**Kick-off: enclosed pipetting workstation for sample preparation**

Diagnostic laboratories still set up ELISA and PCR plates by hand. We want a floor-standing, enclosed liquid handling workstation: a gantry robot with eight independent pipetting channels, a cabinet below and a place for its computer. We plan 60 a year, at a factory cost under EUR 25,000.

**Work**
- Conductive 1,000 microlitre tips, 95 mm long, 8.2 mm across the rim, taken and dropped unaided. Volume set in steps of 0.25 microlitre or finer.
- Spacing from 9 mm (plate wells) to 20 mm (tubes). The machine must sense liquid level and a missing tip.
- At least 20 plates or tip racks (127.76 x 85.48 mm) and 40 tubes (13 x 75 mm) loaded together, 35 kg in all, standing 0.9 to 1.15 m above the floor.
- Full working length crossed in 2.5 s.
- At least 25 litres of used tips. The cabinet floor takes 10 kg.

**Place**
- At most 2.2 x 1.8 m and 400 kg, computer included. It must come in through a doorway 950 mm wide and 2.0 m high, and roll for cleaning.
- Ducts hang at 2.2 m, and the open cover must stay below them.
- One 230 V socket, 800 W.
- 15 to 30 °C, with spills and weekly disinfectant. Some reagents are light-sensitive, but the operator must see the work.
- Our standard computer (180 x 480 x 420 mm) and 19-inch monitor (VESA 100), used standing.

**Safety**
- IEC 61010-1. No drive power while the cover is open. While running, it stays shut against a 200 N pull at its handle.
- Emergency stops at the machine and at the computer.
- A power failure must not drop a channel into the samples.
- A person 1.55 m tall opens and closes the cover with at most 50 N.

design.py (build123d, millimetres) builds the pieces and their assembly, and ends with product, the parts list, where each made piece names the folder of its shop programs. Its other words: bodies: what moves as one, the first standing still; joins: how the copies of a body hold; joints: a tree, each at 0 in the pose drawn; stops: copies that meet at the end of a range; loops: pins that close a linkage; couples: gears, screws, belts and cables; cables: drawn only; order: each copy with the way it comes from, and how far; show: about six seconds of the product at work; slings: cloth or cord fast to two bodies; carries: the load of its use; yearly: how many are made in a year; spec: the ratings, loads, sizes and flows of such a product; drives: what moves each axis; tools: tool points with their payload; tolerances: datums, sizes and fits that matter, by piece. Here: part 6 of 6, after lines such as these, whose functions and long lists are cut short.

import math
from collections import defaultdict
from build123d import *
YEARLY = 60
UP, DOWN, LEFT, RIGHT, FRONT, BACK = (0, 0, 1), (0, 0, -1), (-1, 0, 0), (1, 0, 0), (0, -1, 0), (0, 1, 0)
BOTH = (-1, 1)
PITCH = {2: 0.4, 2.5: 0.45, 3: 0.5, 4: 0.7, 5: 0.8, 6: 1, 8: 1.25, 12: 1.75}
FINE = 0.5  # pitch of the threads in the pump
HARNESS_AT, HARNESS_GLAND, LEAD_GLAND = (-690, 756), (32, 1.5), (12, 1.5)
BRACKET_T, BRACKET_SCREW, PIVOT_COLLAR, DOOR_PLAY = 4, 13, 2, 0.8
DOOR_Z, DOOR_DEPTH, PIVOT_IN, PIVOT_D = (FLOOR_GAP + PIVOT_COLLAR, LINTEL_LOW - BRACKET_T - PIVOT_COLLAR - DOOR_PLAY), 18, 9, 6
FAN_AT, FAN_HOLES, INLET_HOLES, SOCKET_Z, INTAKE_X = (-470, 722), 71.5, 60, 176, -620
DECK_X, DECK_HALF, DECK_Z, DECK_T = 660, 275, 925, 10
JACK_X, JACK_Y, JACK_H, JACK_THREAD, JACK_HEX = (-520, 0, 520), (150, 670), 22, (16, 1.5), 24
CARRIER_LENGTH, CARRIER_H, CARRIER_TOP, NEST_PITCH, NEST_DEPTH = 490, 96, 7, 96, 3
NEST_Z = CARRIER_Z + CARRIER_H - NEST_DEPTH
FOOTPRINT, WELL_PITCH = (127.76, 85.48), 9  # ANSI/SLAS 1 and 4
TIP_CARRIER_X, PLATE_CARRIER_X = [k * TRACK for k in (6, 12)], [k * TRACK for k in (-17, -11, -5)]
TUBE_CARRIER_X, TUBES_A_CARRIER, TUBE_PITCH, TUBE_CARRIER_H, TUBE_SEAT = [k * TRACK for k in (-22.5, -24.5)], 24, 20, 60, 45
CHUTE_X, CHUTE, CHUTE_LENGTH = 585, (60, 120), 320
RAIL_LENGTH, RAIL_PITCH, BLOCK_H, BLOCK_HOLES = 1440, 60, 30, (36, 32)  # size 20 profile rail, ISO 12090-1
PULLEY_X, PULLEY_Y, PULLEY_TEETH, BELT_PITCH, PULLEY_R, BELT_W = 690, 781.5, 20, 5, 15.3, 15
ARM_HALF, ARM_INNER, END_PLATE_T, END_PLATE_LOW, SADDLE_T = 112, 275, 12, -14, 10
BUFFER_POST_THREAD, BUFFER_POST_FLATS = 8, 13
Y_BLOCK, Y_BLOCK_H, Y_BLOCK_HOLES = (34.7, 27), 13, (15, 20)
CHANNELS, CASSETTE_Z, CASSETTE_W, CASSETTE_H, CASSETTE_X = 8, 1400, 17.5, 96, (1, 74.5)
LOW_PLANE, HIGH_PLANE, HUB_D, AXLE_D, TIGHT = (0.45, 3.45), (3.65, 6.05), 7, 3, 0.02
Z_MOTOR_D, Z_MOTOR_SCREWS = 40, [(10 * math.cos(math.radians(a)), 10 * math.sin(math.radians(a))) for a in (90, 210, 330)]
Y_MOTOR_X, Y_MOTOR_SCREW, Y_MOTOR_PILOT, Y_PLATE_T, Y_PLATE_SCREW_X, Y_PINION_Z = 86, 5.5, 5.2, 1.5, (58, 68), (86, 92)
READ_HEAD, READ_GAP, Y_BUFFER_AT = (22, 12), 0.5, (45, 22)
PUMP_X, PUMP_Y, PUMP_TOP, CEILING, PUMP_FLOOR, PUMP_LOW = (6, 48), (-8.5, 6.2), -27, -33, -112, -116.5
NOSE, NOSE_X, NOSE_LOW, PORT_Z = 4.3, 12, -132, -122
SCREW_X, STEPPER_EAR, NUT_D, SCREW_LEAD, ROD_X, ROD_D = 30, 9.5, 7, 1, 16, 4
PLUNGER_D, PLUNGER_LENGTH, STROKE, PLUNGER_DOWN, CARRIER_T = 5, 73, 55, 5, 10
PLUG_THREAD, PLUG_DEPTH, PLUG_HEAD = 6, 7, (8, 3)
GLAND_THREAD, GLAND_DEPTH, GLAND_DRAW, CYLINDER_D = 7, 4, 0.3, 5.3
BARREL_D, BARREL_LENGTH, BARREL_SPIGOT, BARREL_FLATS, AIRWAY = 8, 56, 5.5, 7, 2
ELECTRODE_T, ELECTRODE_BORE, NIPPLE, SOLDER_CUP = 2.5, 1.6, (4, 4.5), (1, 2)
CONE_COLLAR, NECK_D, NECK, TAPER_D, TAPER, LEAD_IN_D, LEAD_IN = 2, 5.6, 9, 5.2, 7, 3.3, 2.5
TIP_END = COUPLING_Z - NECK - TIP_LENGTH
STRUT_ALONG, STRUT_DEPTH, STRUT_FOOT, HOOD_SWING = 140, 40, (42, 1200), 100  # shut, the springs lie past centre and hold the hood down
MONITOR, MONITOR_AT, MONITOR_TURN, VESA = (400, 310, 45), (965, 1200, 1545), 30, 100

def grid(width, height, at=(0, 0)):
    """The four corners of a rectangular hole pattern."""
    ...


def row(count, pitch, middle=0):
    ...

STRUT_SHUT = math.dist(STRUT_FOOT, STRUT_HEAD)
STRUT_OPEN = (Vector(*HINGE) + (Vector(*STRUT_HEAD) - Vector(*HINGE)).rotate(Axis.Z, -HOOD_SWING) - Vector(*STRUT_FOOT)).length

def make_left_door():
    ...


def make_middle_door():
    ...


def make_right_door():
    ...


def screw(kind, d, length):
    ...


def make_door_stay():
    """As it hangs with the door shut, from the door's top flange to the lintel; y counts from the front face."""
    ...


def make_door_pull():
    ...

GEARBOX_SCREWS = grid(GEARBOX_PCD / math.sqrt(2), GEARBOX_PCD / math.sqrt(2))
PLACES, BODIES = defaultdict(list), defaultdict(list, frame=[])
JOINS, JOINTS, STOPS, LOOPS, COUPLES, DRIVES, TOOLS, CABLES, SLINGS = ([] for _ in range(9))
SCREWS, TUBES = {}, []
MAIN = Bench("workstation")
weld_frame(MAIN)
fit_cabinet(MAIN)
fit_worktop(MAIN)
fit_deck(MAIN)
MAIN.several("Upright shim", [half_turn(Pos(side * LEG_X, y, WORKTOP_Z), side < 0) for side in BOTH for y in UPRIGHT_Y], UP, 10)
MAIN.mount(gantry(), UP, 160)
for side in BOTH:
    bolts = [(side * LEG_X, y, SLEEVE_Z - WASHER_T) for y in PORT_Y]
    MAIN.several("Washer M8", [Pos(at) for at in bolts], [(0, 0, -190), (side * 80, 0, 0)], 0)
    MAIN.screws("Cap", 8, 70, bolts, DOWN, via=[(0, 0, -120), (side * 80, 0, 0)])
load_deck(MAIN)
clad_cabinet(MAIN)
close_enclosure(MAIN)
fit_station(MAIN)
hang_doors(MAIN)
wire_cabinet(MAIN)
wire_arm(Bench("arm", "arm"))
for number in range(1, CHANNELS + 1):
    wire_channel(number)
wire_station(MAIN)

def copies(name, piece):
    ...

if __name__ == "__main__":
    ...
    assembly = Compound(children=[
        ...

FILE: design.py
        *copies("Left door", make_left_door()),  # Left door
        *copies("Door pull", make_door_pull()),  # Door pull
        *copies("Door stay", make_door_stay()),  # Door stay
        *copies("Middle door", make_middle_door()),  # Middle door
        *copies("Right door", make_right_door()),  # Right door
        *copies("Button screw M2.5x5", screw("Button", 2.5, 5)),  # Button screw M2.5x5
        *copies("Button screw M2.5x6", screw("Button", 2.5, 6)),  # Button screw M2.5x6
        *copies("Button screw M3x5", screw("Button", 3, 5)),  # Button screw M3x5
        *copies("Button screw M3x6", screw("Button", 3, 6)),  # Button screw M3x6
        *copies("Button screw M3x8", screw("Button", 3, 8)),  # Button screw M3x8
        *copies("Button screw M3x10", screw("Button", 3, 10)),  # Button screw M3x10
        *copies("Button screw M4x6", screw("Button", 4, 6)),  # Button screw M4x6
        *copies("Button screw M4x8", screw("Button", 4, 8)),  # Button screw M4x8
        *copies("Button screw M4x10", screw("Button", 4, 10)),  # Button screw M4x10
        *copies("Button screw M4x12", screw("Button", 4, 12)),  # Button screw M4x12
        *copies("Button screw M4x16", screw("Button", 4, 16)),  # Button screw M4x16
        *copies("Button screw M4x45", screw("Button", 4, 45)),  # Button screw M4x45
        *copies("Button screw M5x8", screw("Button", 5, 8)),  # Button screw M5x8
        *copies("Button screw M5x12", screw("Button", 5, 12)),  # Button screw M5x12
        *copies("Button screw M8x16", screw("Button", 8, 16)),  # Button screw M8x16
        *copies("Cap screw M2x4", screw("Cap", 2, 4)),  # Cap screw M2x4
        *copies("Cap screw M2x5", screw("Cap", 2, 5)),  # Cap screw M2x5
        *copies("Cap screw M2.5x8", screw("Cap", 2.5, 8)),  # Cap screw M2.5x8
        *copies("Cap screw M3x8", screw("Cap", 3, 8)),  # Cap screw M3x8
        *copies("Cap screw M3x16", screw("Cap", 3, 16)),  # Cap screw M3x16
        *copies("Cap screw M4x16", screw("Cap", 4, 16)),  # Cap screw M4x16
        *copies("Cap screw M4x20", screw("Cap", 4, 20)),  # Cap screw M4x20
        *copies("Cap screw M4x25", screw("Cap", 4, 25)),  # Cap screw M4x25
        *copies("Cap screw M5x16", screw("Cap", 5, 16)),  # Cap screw M5x16
        *copies("Cap screw M5x20", screw("Cap", 5, 20)),  # Cap screw M5x20
        *copies("Cap screw M5x25", screw("Cap", 5, 25)),  # Cap screw M5x25
        *copies("Cap screw M5x30", screw("Cap", 5, 30)),  # Cap screw M5x30
        *copies("Cap screw M6x10", screw("Cap", 6, 10)),  # Cap screw M6x10
        *copies("Cap screw M6x12", screw("Cap", 6, 12)),  # Cap screw M6x12
        *copies("Cap screw M6x20", screw("Cap", 6, 20)),  # Cap screw M6x20
        *copies("Cap screw M8x30", screw("Cap", 8, 30)),  # Cap screw M8x30
        *copies("Cap screw M8x60", screw("Cap", 8, 60)),  # Cap screw M8x60
        *copies("Cap screw M8x65", screw("Cap", 8, 65)),  # Cap screw M8x65
        *copies("Cap screw M8x70", screw("Cap", 8, 70)),  # Cap screw M8x70
        *copies("Cap screw M8x100", screw("Cap", 8, 100)),  # Cap screw M8x100
        *copies("Countersunk screw M3x8", screw("Countersunk", 3, 8)),  # Countersunk screw M3x8
        *copies("Countersunk screw M3x10", screw("Countersunk", 3, 10)),  # Countersunk screw M3x10
        *copies("Countersunk screw M3x12", screw("Countersunk", 3, 12)),  # Countersunk screw M3x12
        *copies("Countersunk screw M5x16", screw("Countersunk", 5, 16)),  # Countersunk screw M5x16
        *copies("Countersunk screw M5x20", screw("Countersunk", 5, 20)),  # Countersunk screw M5x20
        *copies("Countersunk screw M5x25", screw("Countersunk", 5, 25)),  # Countersunk screw M5x25
        *copies("Countersunk screw M5x35", screw("Countersunk", 5, 35)),  # Countersunk screw M5x35
        *copies("Set screw M2.5x5", screw("Set", 2.5, 5)),  # Set screw M2.5x5
        *copies("Set screw M4x4", screw("Set", 4, 4)),  # Set screw M4x4
    ])

WHITE, BLUE, GREY, BLACK = "#e6e4da paint", "#1f4c9a paint", "light grey paint", "#1c1c20 paint"
TINT = "#1b1824 plastic"
STEEL, SHEET, PLATE, BENT, EXTRUDED, TURNED = "mild steel S235", "steel DC01", "aluminium 6061-T6", "aluminium 5052-H32", "aluminium 6063-T6", "stainless steel 303"
MADE = [
    (STEEL, GREY, "Front leg, Rear leg, Front post, Rear post, Front sill, Rear sill, Front lintel, Front head rail, Rear head rail, Cross sill, End lintel, End head rail, Deck bearer, "
                  "Bolt sleeve, Bolt boss, Foot pad, Caster pad, Station leg, Station rail, Station post rail, Station tray rail, Station cross rail"),
    (SHEET, WHITE, "Left floor, Right floor, End panel, Left door, Middle door, Right door, Rear cover, Station cladding, Station side"),
    (SHEET, BLUE, "Band, Station band"),
    (SHEET, BLACK, "Computer tray, Chain trough"),
    ("galvanised steel DX51D", "zinc steel", "Electrical plate"),
    (STEEL, "zinc steel", "Pivot bracket, Hinge lug, Strut lug"),
    (BENT, WHITE, "Worktop, Station top, Divider"),
    (BENT, BLACK, "Rear wall, Roof"),
    (BENT, GREY, "Keyboard shelf"),
    (BENT, "aluminium", "Cassette cover, Electrics cover"),
    (PLATE, "aluminium", "Deck, Deck jack, Comb post, Motor plate, Idler plate, Tension block, End plate, Rear saddle, Mast, Belt clamp, Y carriage, "
                         "Pane spacer, Link spacer"),
    (PLATE, "black anodised aluminium", "Cassette, Pump body, Hood arm, Hood bar, Lock bar, Handle strap"),
    (EXTRUDED, "aluminium", "Front upright, Rear upright, Front beam, Rear beam, Tie, Side beam, Hood handle"),
    (EXTRUDED, "black anodised aluminium", "Track bar, Plate carrier, Screen post, Monitor post"),
    ("acetal (POM)", "black plastic", "Tube carrier, Ribbon clamp, Flex clamp"),
    ("PA12", "black plastic", "Flex trough"),
    ("PPSU", "#c8a060 plastic", "Insulator"),
    ("acetal (POM)", "white plastic", "Z guide, Drag pad, Side pad"),
    ("stainless spring steel 301", "stainless steel", "Drag spring"),
    ("stainless steel 304", "stainless steel", "Chute, Chute rim, Tip comb, Y motor plate, Pump lid, Front saddle, Saddle shim, Upright shim, Side spring"),
    ("stainless steel 430", "stainless steel", "Carrier stop"),
    (TURNED, "stainless steel", "Door pivot, Hinge spacer, Buffer post, Pane button, Y rack, Z shaft, Motor pinion, Plunger, Barrel, Tip cone"),
    ("hardened shaft steel", "steel", "Guide rod"),
    ("brass C360", "brass", "Cluster wheel, Y pinion, Gland, Plunger carrier, Plunger plug, Electrode"),
    ("case-hardening steel 16MnCr5", "blackened steel", "Output gear, Cluster pinion"),
    ("stainless steel 420", "stainless steel", "Output axle, Gear axle"),
    ("acrylic", TINT, "Front pane, End pane, Station pane"),
    ("FR4", "green plastic", "Controller board, Channel board, Hub board, Pump board"),
]
PIECES = {name: {"folder": name.lower().replace(" ", "_"), "material": material, "finish": finish} for material, finish, names in MADE for name in names.split(", ")}
PIECES.update({name: {"bought": standard} for name, standard in SCREWS.items()})


def thread(male, d, start, way, length, pitch=None):
    return {"male": male, "d": d, "pitch": pitch or PITCH[d], "from": list(start), "to": list(Vector(start) + Vector(way) * length)}


def buy(what, finish=None, material=None, threads=None, prop=False, **grams):
    """A bought part, or the parts of one bought unit, each with its grams; an underscore in a name stands for a space."""
    for k, (name, weight) in enumerate(grams.items()):
        words = {"bought": what, "finish": finish[k] if isinstance(finish, tuple) else finish, "material": material, "grams": weight, "threads": None if k else threads, "prop": prop}
        PIECES[name.replace("_", " ")] = {key: value for key, value in words.items() if value}


PIECES["Deck"]["threads"] = [thread(False, JACK_THREAD[0], (x, y, 0), DOWN, DECK_T, JACK_THREAD[1]) for x in JACK_X for y in JACK_Y]
PIECES["Deck jack"]["threads"] = [thread(True, JACK_THREAD[0], (0, 0, JACK_H), DOWN, JACK_H - 9, JACK_THREAD[1])]
PIECES["Buffer post"]["threads"] = [thread(True, BUFFER_POST_THREAD, (0, 0, -END_PLATE_T), UP, END_PLATE_T - 2 * PITCH[BUFFER_POST_THREAD])]
PIECES["End plate"]["threads"] = [thread(False, BUFFER_POST_THREAD, (-Y_BUFFER_AT[0], 0, Y_BUFFER_AT[1]), FRONT, END_PLATE_T)]
PIECES["Pump body"]["threads"] = [thread(False, GLAND_THREAD, (0, 0, PUMP_FLOOR), DOWN, GLAND_DEPTH, FINE), thread(False, GLAND_THREAD, (0, 0, NOSE_LOW), UP, BARREL_SPIGOT + 1, FINE)]
PIECES["Plunger carrier"]["threads"] = [thread(False, NUT_D, (SCREW_X, 0, CARRIER_T), DOWN, CARRIER_T, FINE), thread(False, PLUG_THREAD, (0, 0, CARRIER_T), DOWN, CARRIER_T, FINE)]
PIECES["Plunger plug"]["threads"] = [thread(True, PLUG_THREAD, (0, 0, -PLUG_DEPTH), UP, PLUG_DEPTH - 1, FINE)]
PIECES["Gland"]["threads"] = [thread(True, GLAND_THREAD, (0, 0, 0.5 - GLAND_DEPTH), UP, GLAND_DEPTH + GLAND_DRAW - 1.5, FINE)]
PIECES["Electrode"]["threads"] = [thread(True, NIPPLE[0], (0, 0, -NIPPLE[1]), UP, NIPPLE[1] - 1, FINE)]
PIECES["Tip cone"]["threads"] = [thread(False, NIPPLE[0], (0, 0, CONE_COLLAR), DOWN, NIPPLE[1] + 1, FINE)]
PIECES["Barrel"]["threads"] = [thread(True, GLAND_THREAD, (0, 0, BARREL_SPIGOT), DOWN, BARREL_SPIGOT - 1, FINE)]
PIECES["Drag spring"]["flexible"] = True

for name, standard in {"Foot nut": "ISO4032 M12", "Nut M4": "ISO4032 M4", "Washer M8": "ISO7089 M8", "Standoff": "STANDOFF M3x6", "Short standoff": "STANDOFF M3x4", "Clinch nut M4": "CLINCH M4",
                       "Clinch nut M5": "CLINCH M5", "Saddle dowel": "ISO2338 5x16", "Trim pin": "ISO2338 2x10", "Home pin": "ISO2338 3x35", "Beam dowel": "ISO2338 4x20", "Comb dowel": "ISO2338 4x14",
                       "Motor plate dowel": "ISO2338 2x6", "Cone ring": "ORING 4x0.8", "Magnet": "MAGNET 6x3"}.items():
    PIECES[name] = {"bought": standard}
buy("levelling foot M12, pad 50 mm", "zinc steel", "steel", [thread(True, 12, (0, 0, 112), DOWN, 94)], Foot=180)
buy("blind rivet nut M4, small countersunk head, grip 0.5 to 2", "zinc steel", "steel", [thread(False, 4, (0, 0, -4), DOWN, 4.5)], Rivet_nut=1.2)
PIECES["Rivet nut"]["set"] = True
buy("self-adhesive cable clamp 14 mm", "white plastic", "PA6", Cable_clip=1.2)
buy("self-adhesive cable clamp 4.5 mm", "white plastic", "PA6", Small_cable_clip=0.7)
buy("swivel caster 60 mm with brake, 150 kg, plate 75 x 75", ("zinc steel", "zinc steel", "#d8d4c4 plastic"), "steel", Caster_plate=145, Caster_fork=130, Caster_wheel=70)
buy("snap-in flush pull 130 x 36", "#a9aaa2 plastic", "ABS", Door_pull=22)
buy("magnetic door catch 30 N", "white plastic", "ABS", Door_catch=25)
buy("door check strap, webbing 12 x 1 with two eyelets", "black plastic", "webbing", Door_stay=4)
buy("top-hat rail 35 x 7.5, EN 60715", "zinc steel", "steel", Mounting_rail=160)
buy("four earth terminal blocks 2.5 mm2, three spring clamps each, bonded through the rail, with end bracket, rail clip", "#7fb52a plastic", "PA6", Earth_terminals=55)
buy("terminal blocks 2.5 mm2 with fuses 2 A, 2 A, 5 A and 5 A, rail clip", "grey plastic", "PA6", Terminal_row=120)
buy("circuit breaker 2-pole 230 V C6, rail clip", "light grey plastic", "PA6", Circuit_breaker=230)
buy("power supply 230 V to 48 V 5 A 240 W, rail clip", "aluminium", "aluminium", Supply_48_V=1000)
buy("power supply 230 V to 24 V 10 A 240 W, rail clip", "aluminium", "aluminium", Supply_24_V=1000)
buy("contactor 4-pole 16 A DC, coil 24 V, rail clip", "grey plastic", "PA6", Contactor=380)
buy("safety relay 24 V, two channels, manual reset, rail clip", "yellow plastic", "PA6", Safety_relay=190)
buy("servo drive 48 V 10 A, CANopen, with 24 V logic input and brake resistor", "black anodised aluminium", "aluminium", Servo_drive=420)
buy("ring terminal M4", "brass", "brass", Earth_lug=0.4)
buy("serrated lock washer DIN 6798 A 4.3", "zinc steel", "steel", Lock_washer=0.1)
buy("fan 80 x 25, 24 V 2 W", "black plastic", "PBT-GF30", [thread(False, 4, (x, 0, z), FRONT, 25) for x, z in grid(FAN_HOLES, FAN_HOLES)], Fan=85)
buy("mains inlet C14 230 V 6 A with switch, fuse and filter", "black plastic", "PA6", Mains_inlet=90)
buy("mains outlet IEC 60320 sheet F, 230 V 10 A", "black plastic", "PA6", Mains_outlet=25)
buy("USB feed-through socket, type B, 22 mm", "black plastic", "PA6", [thread(True, 22, (0, 0, 0), DOWN, 14, 1.5)], USB_socket=15)
buy("emergency stop button 22 mm, 2 NC, 24 V", "red plastic", "PA6", [thread(True, 22, (0, 0, 0), DOWN, 14, 1.5)], Stop_button=60)
buy("ring nut M22 x 1.5", "black plastic", "PA6", [thread(False, 22, (0, 0, 0), UP, 6, 1.5)], Ring_nut=4)
buy("magnetic guard lock 24 V 500 N with coded safety switch, metal case", "grey paint", "aluminium", Guard_lock=700)
buy("self-aligning coded armature 40 x 70 for guard lock", "zinc steel", "steel", Guard_target=175)
buy("cable gland M32 x 1.5, IP68, with face seal and five-hole insert", "black plastic", "PA6", [thread(True, HARNESS_GLAND[0], (0, 0, 0), DOWN, 13, HARNESS_GLAND[1])], Harness_gland=28)
buy("gland nut M32 x 1.5", "black plastic", "PA6", [thread(False, HARNESS_GLAND[0], (0, 0, 0), UP, 6, HARNESS_GLAND[1])], Harness_gland_nut=4)
buy("cable gland M12 x 1.5, IP68, with face seal, for a 4 mm lead", "black plastic", "PA6", [thread(True, LEAD_GLAND[0], (0, 0, 0), DOWN, 8, LEAD_GLAND[1])], Lead_gland=4)
buy("gland nut M12 x 1.5", "black plastic", "PA6", [thread(False, LEAD_GLAND[0], (0, 0, 0), UP, 5, LEAD_GLAND[1])], Lead_gland_nut=1)
buy("rubber buffer 15 x 15, stud M4", "black rubber", "rubber", [thread(True, 4, (0, 0, 0), DOWN, 10)], Buffer=6)
buy("rubber buffer 25 x 15, stud M6", "black rubber", "rubber", [thread(True, 6, (0, 0, 0), DOWN, 10)], X_buffer=18)
buy("knurled thumb screw DIN 464, M6, 16 long", "stainless steel", "stainless steel 303", [thread(True, 6, (0, 0, 0), DOWN, 16)], Thumb_screw=30)
buy("miniature profile rail guide size 12, 548 mm, with preloaded sealed blocks", "steel", "steel", [thread(False, 3, (-Y_BLOCK_H, y, z), RIGHT, 4) for y, z in grid(*Y_BLOCK_HOLES)], Y_block=34, Y_rail=355)
buy("end bracket with strain relief for an 18 mm energy chain", "black plastic", "PA6-GF30", Chain_bracket=10)
buy("linear ball bushing 4 x 8 x 23, greased", "steel", "steel", Ball_bushing=4)
buy("sintered bronze bush 3 x 4.5 x 5, oiled", "bronze", "sintered bronze", Cluster_bush=0.3)
buy("sintered bronze bush 6 x 8 x 4, oiled", "bronze", "sintered bronze", Output_bush=0.6)
buy("PTFE plunger seal 5 x 6.35 x 2, its lip pressed by an FKM ring", "white plastic", "PTFE", Plunger_seal=0.05)
PIECES["Plunger seal"]["flexible"] = True
buy("heat-shrink sleeve 9 mm, glue-lined, 40 long", "black rubber", "TPE", Lead_sleeve=0.3)
buy("reflective optical home switch 3.3 V, 4 mm barrel", "black plastic", "PC", Plunger_switch=0.3)
buy("profile rail guide size 20, 1440 mm, with sealed blocks", "steel", "steel", [thread(False, 5, (x, y, -BLOCK_H), UP, 7.5) for x, y in grid(*BLOCK_HOLES)], X_block=300, X_rail=3180)
buy("servo motor 48 V 200 W with encoder and planetary gearbox 5:1, 3 N m at its output", ("black paint", "steel"), "steel", [thread(False, 5, (x, y, 0), DOWN, 10) for x, y in GEARBOX_SCREWS], X_motor=1950, X_motor_shaft=74)
buy("toothed pulley HTD 5M, 20 teeth, 15 mm belt, bore 14 with keyway", "aluminium", "aluminium", [thread(False, 4, (0, 13, BELT_W + 6.5), FRONT, 3.7)], Drive_pulley=40)
buy("idler pulley HTD 5M, 20 teeth, with two ball bearings", ("aluminium", "steel"), "aluminium", Idler_pulley=35, Idler_sleeve=20)
buy("toothed belt HTD 5M x 15, 2860 mm, steel cords", "black rubber", "rubber", X_belt=180)
buy("reflective optical limit switch 24 V, four wires", "black plastic", "PC", Limit_switch=5)
buy("nylon spacer 6 x 3.2 x 3", "white plastic", "PA6", Hub_spacer=0.1)
buy("absolute magnetic scale tape 10 x 1, self-adhesive", "#3a2e28 plastic", "rubber", Magnetic_tape=22)
buy("absolute magnetic read head 3.3 V, SSI, 0.01 mm", "black plastic", "PC", Read_head=2)
buy("slotted light barrier 3.3 V", "black plastic", "PC", Light_barrier=1)
buy("flat brushless motor 40 mm, 24 V 12 W 30 mN m, with Hall sensors and magnetic encoder", ("green plastic", "steel"), "steel", [thread(False, 2, (x, -z, 0), DOWN, 3) for x, z in Z_MOTOR_SCREWS], Z_stator=26, Z_rotor=20)
buy("DC motor 16 mm, 24 V 8 W, with planetary gearbox 16:1, 0.1 N m, and encoder", "steel", "steel", [thread(False, 2, (s * Y_MOTOR_SCREW, 0, 0), UP, 4) for s in BOTH], Y_motor=66, Y_motor_shaft=1)
buy("hybrid stepper 14 mm square, 200 steps a turn, 0.25 A 2 W 6 mN m, for 24 V chopper drive, with encoder of 1024 counts, lead screw 3.5 x 1 and anti-backlash nut",
    ("steel", "steel", "black plastic"), "steel", Plunger_stepper=30, Lead_screw=7, Lead_nut=1)
PIECES["Lead nut"].update(material="acetal (POM)", threads=[thread(True, NUT_D, (0, 0, CARRIER_T), DOWN, CARRIER_T, FINE)])
buy("pressure sensor 3.3 V, 160 mbar, I2C", "black plastic", "PC", Pressure_sensor=1)
buy("conductive pipette tip 1000 microlitres", "black plastic", "PP", Tip=0.7)
buy("shoulder screw ISO 7379 8 x 12, M6, thread lock", "blackened steel", "steel", [thread(True, 6, (0, 0, 0), DOWN, 11)], Hinge_screw=12)
buy("polymer plain bearing 8 x 10 x 10", "grey plastic", "PA6", Hinge_bush=0.4)
buy("shoulder screw ISO 7379 8 x 20, M6, thread lock", "blackened steel", "steel", [thread(True, 6, (0, 0, 0), DOWN, 11)], Strut_screw=14)
buy(f"gas spring 8/18, 220 N, stroke {STRUT_OPEN - STRUT_SHUT:.0f}, with eyes", ("black paint", "chrome"), "steel", Strut_cylinder=170, Strut_rod=120)
buy("self-adhesive notice pocket A4", "#8fd8d2 plastic", "PVC", Notice_pocket=45)
buy("tower computer 230 V 250 W", ("#34363a paint", "zinc steel"), "steel", Computer=8500, Computer_ports=200)
buy("monitor 19 inch, 230 V 20 W, VESA 100", ("#3a3a3c plastic", "#8a867c plastic"), "ABS", [thread(False, 4, (-MONITOR[2], y, z), RIGHT, 10) for y, z in grid(VESA, VESA)], Monitor=2600, Monitor_screen=600)
buy("fixed monitor arm, VESA 100, 8 kg", "grey paint", "aluminium", Monitor_arm=600)
buy("keyboard, USB", "light grey plastic", "ABS", Keyboard=550)
buy("waste bin 30 l", "yellow plastic", "PP", prop=True, Waste_bin=900)
buy("microplate, 96 wells", "white plastic", "PS", prop=True, Microplate=50)
buy("rack of 96 conductive tips", "black plastic", "PP", prop=True, Tip_rack=110)
buy("reagent trough 300 ml", "#bfe0ee plastic", "PP", prop=True, Reagent_trough=45)
buy("sample tube 13 x 75", "clear", "PS", prop=True, Sample_tube=3)


def every(axis, value):
    return {f"{axis}{n}": value for n in range(1, CHANNELS + 1)}


def spread(pitch, middle=0):
    return {f"y{n + 1}": y + middle for n, y in enumerate(row(CHANNELS, pitch - WELL_PITCH))}


RAISED_TIP = CASSETTE_Z + TIP_END
SHOW = [
    {"move": {"hood": HOOD_SWING}, "seconds": 1},
    {"move": {"x": TUBE_CARRIER_X[0], **spread(TUBE_PITCH)}, "seconds": 0.8},
    {"move": every("z", 960 - RAISED_TIP), "seconds": 0.5},
    {"move": every("plunger ", STROKE - 2 * PLUNGER_DOWN), "seconds": 0.6},
    {"move": every("z", 0), "seconds": 0.5},
    {"move": {"x": PLATE_CARRIER_X[1] + WELL_PITCH / 2, **spread(WELL_PITCH, -2 * NEST_PITCH)}, "seconds": 0.8},
    {"move": every("z", NEST_Z + 6 - RAISED_TIP), "seconds": 0.4},
    {"move": every("plunger ", -PLUNGER_DOWN), "seconds": 0.5},
    {"move": every("z", 0), "seconds": 0.4},
    {"move": {"x": CHUTE_X - 20, **spread(WELL_PITCH)}, "seconds": 1.2},
]

product = {
    "name": "Enclosed liquid handling workstation, gantry robot with eight pipetting channels",
    "yearly": YEARLY,
    "pieces": PIECES, "bodies": BODIES, "joins": JOINS, "joints": JOINTS, "stops": STOPS, "loops": LOOPS, "couples": COUPLES,
    "slings": SLINGS, "drives": DRIVES, "tools": TOOLS, "order": MAIN.steps, "show": SHOW,

    # Rails
    #   230 V 6 A: inlet, breaker C6, both supplies and the station's outlet, all behind the electrics cover.
    #     Earth: inlet to the earth terminals; from there one wire each to plate, frame, rear cover, deck, both supplies and the outlet. From the frame to each door.
    #   48 V 5 A: supply, contactor, X servo drive (10 A peak).
    #   24 V 10 A: safety relay; by a 2 A fuse, controller, locks and fan; by another, the logic of drive and channels;
    #     through the contactor, the channels' motor rail (5 A fuse a row, 2 A a channel).
    #   3.3 V 2 A: a step-down converter on the controller and on each channel board.
    # Loads and inputs
    #   X motor and encoder: servo drive, 7 mm hybrid cable up the rear upright. Drive to controller: CAN bus X, 4 mm.
    #   X limit switches: controller inputs LEFT and RIGHT, 3 mm up the rear upright and along the rear beam.
    #   The three stop buttons, in series, and both guard switches: safety relay, 4 mm; it drops the contactor and reports to inputs SAFE and SHUT.
    #   Lock coils and the relay's reset: output LOCKS, so that the drives come back only when a run is started at the computer.
    #   Fan: output FAN, 4 mm. Computer: USB, 5 mm.
    #   Hub boards: both 24 V rails, and the two ends of the arm's CAN bus; 9 mm harness, energy chain, 6 mm leads.
    #     Hub to channel board: a seven-way flat cable of 1 mm pitch, 8 wide, in FFC sockets; the motor rail and its return take two ways each.
    #   Z motor: DRV8313 (limit 1.5 A), plug Z MOTOR (2 A), three wires. Hall sensors and encoder: FFC socket Z SENSORS, the motor's flex. Home barrier: plug HOME.
    #   Y motor and encoder: DRV8871 (limit 1 A), plug Y MOTOR, crimped wires. Absolute read head: plug READ HEAD, crimped wires.
    #   Plunger stepper: DRV8428 (0.25 A, eighth steps). Channel board to pump board: two flat cables of 0.5 mm pitch, in FFC sockets of two series.
    #     Coils, 3.3 V and ground take six ways, 3.5 wide; encoder, home switch and I2C take five, 3 wide, whose socket the wider cable cannot enter.
    #     The six-way cable is screened by a silver film on both faces, bonded to its ground way, which keeps the chopped 24 V out of the signals that lie on it.
    #   On the pump board, for crimped wires: plugs STEPPER (coils and encoder), HOME and PRESSURE.
    #   Electrode, for liquid level and tip presence: FDC1004 on the pump board, socket LEVEL (U.FL), a screened lead.
    #   Z motor's relay (coil 24 V on the motor rail, break contacts 2 A): it shorts the phases while their driver sleeps, as it does at every stop and without power.
    #   No axis has a holding brake. Without power, the drag pads hold the Z shafts and the lead screws the plungers.
    "cables": CABLES,
    "carries": [{"on": ["Deck-1"], "newtons": 400}, {"on": ["Keyboard shelf-1"], "newtons": 200}],
    "tolerances": {  # seats that are pressed into reamed holes
        "Cluster pinion": {"features": [{"at": [(HUB_D + 0.03) / 2, 0, sum(HIGH_PLANE) / 2 - LOW_PLANE[0]], "size": "js7"}]},
        "Door pivot": {"features": [{"at": [(PIVOT_D + 0.03) / 2, 0, -BRACKET_T / 2], "size": "js6"}]}},
    "spec": {"grams": 345000, "volts": 230, "watts": 800},
}
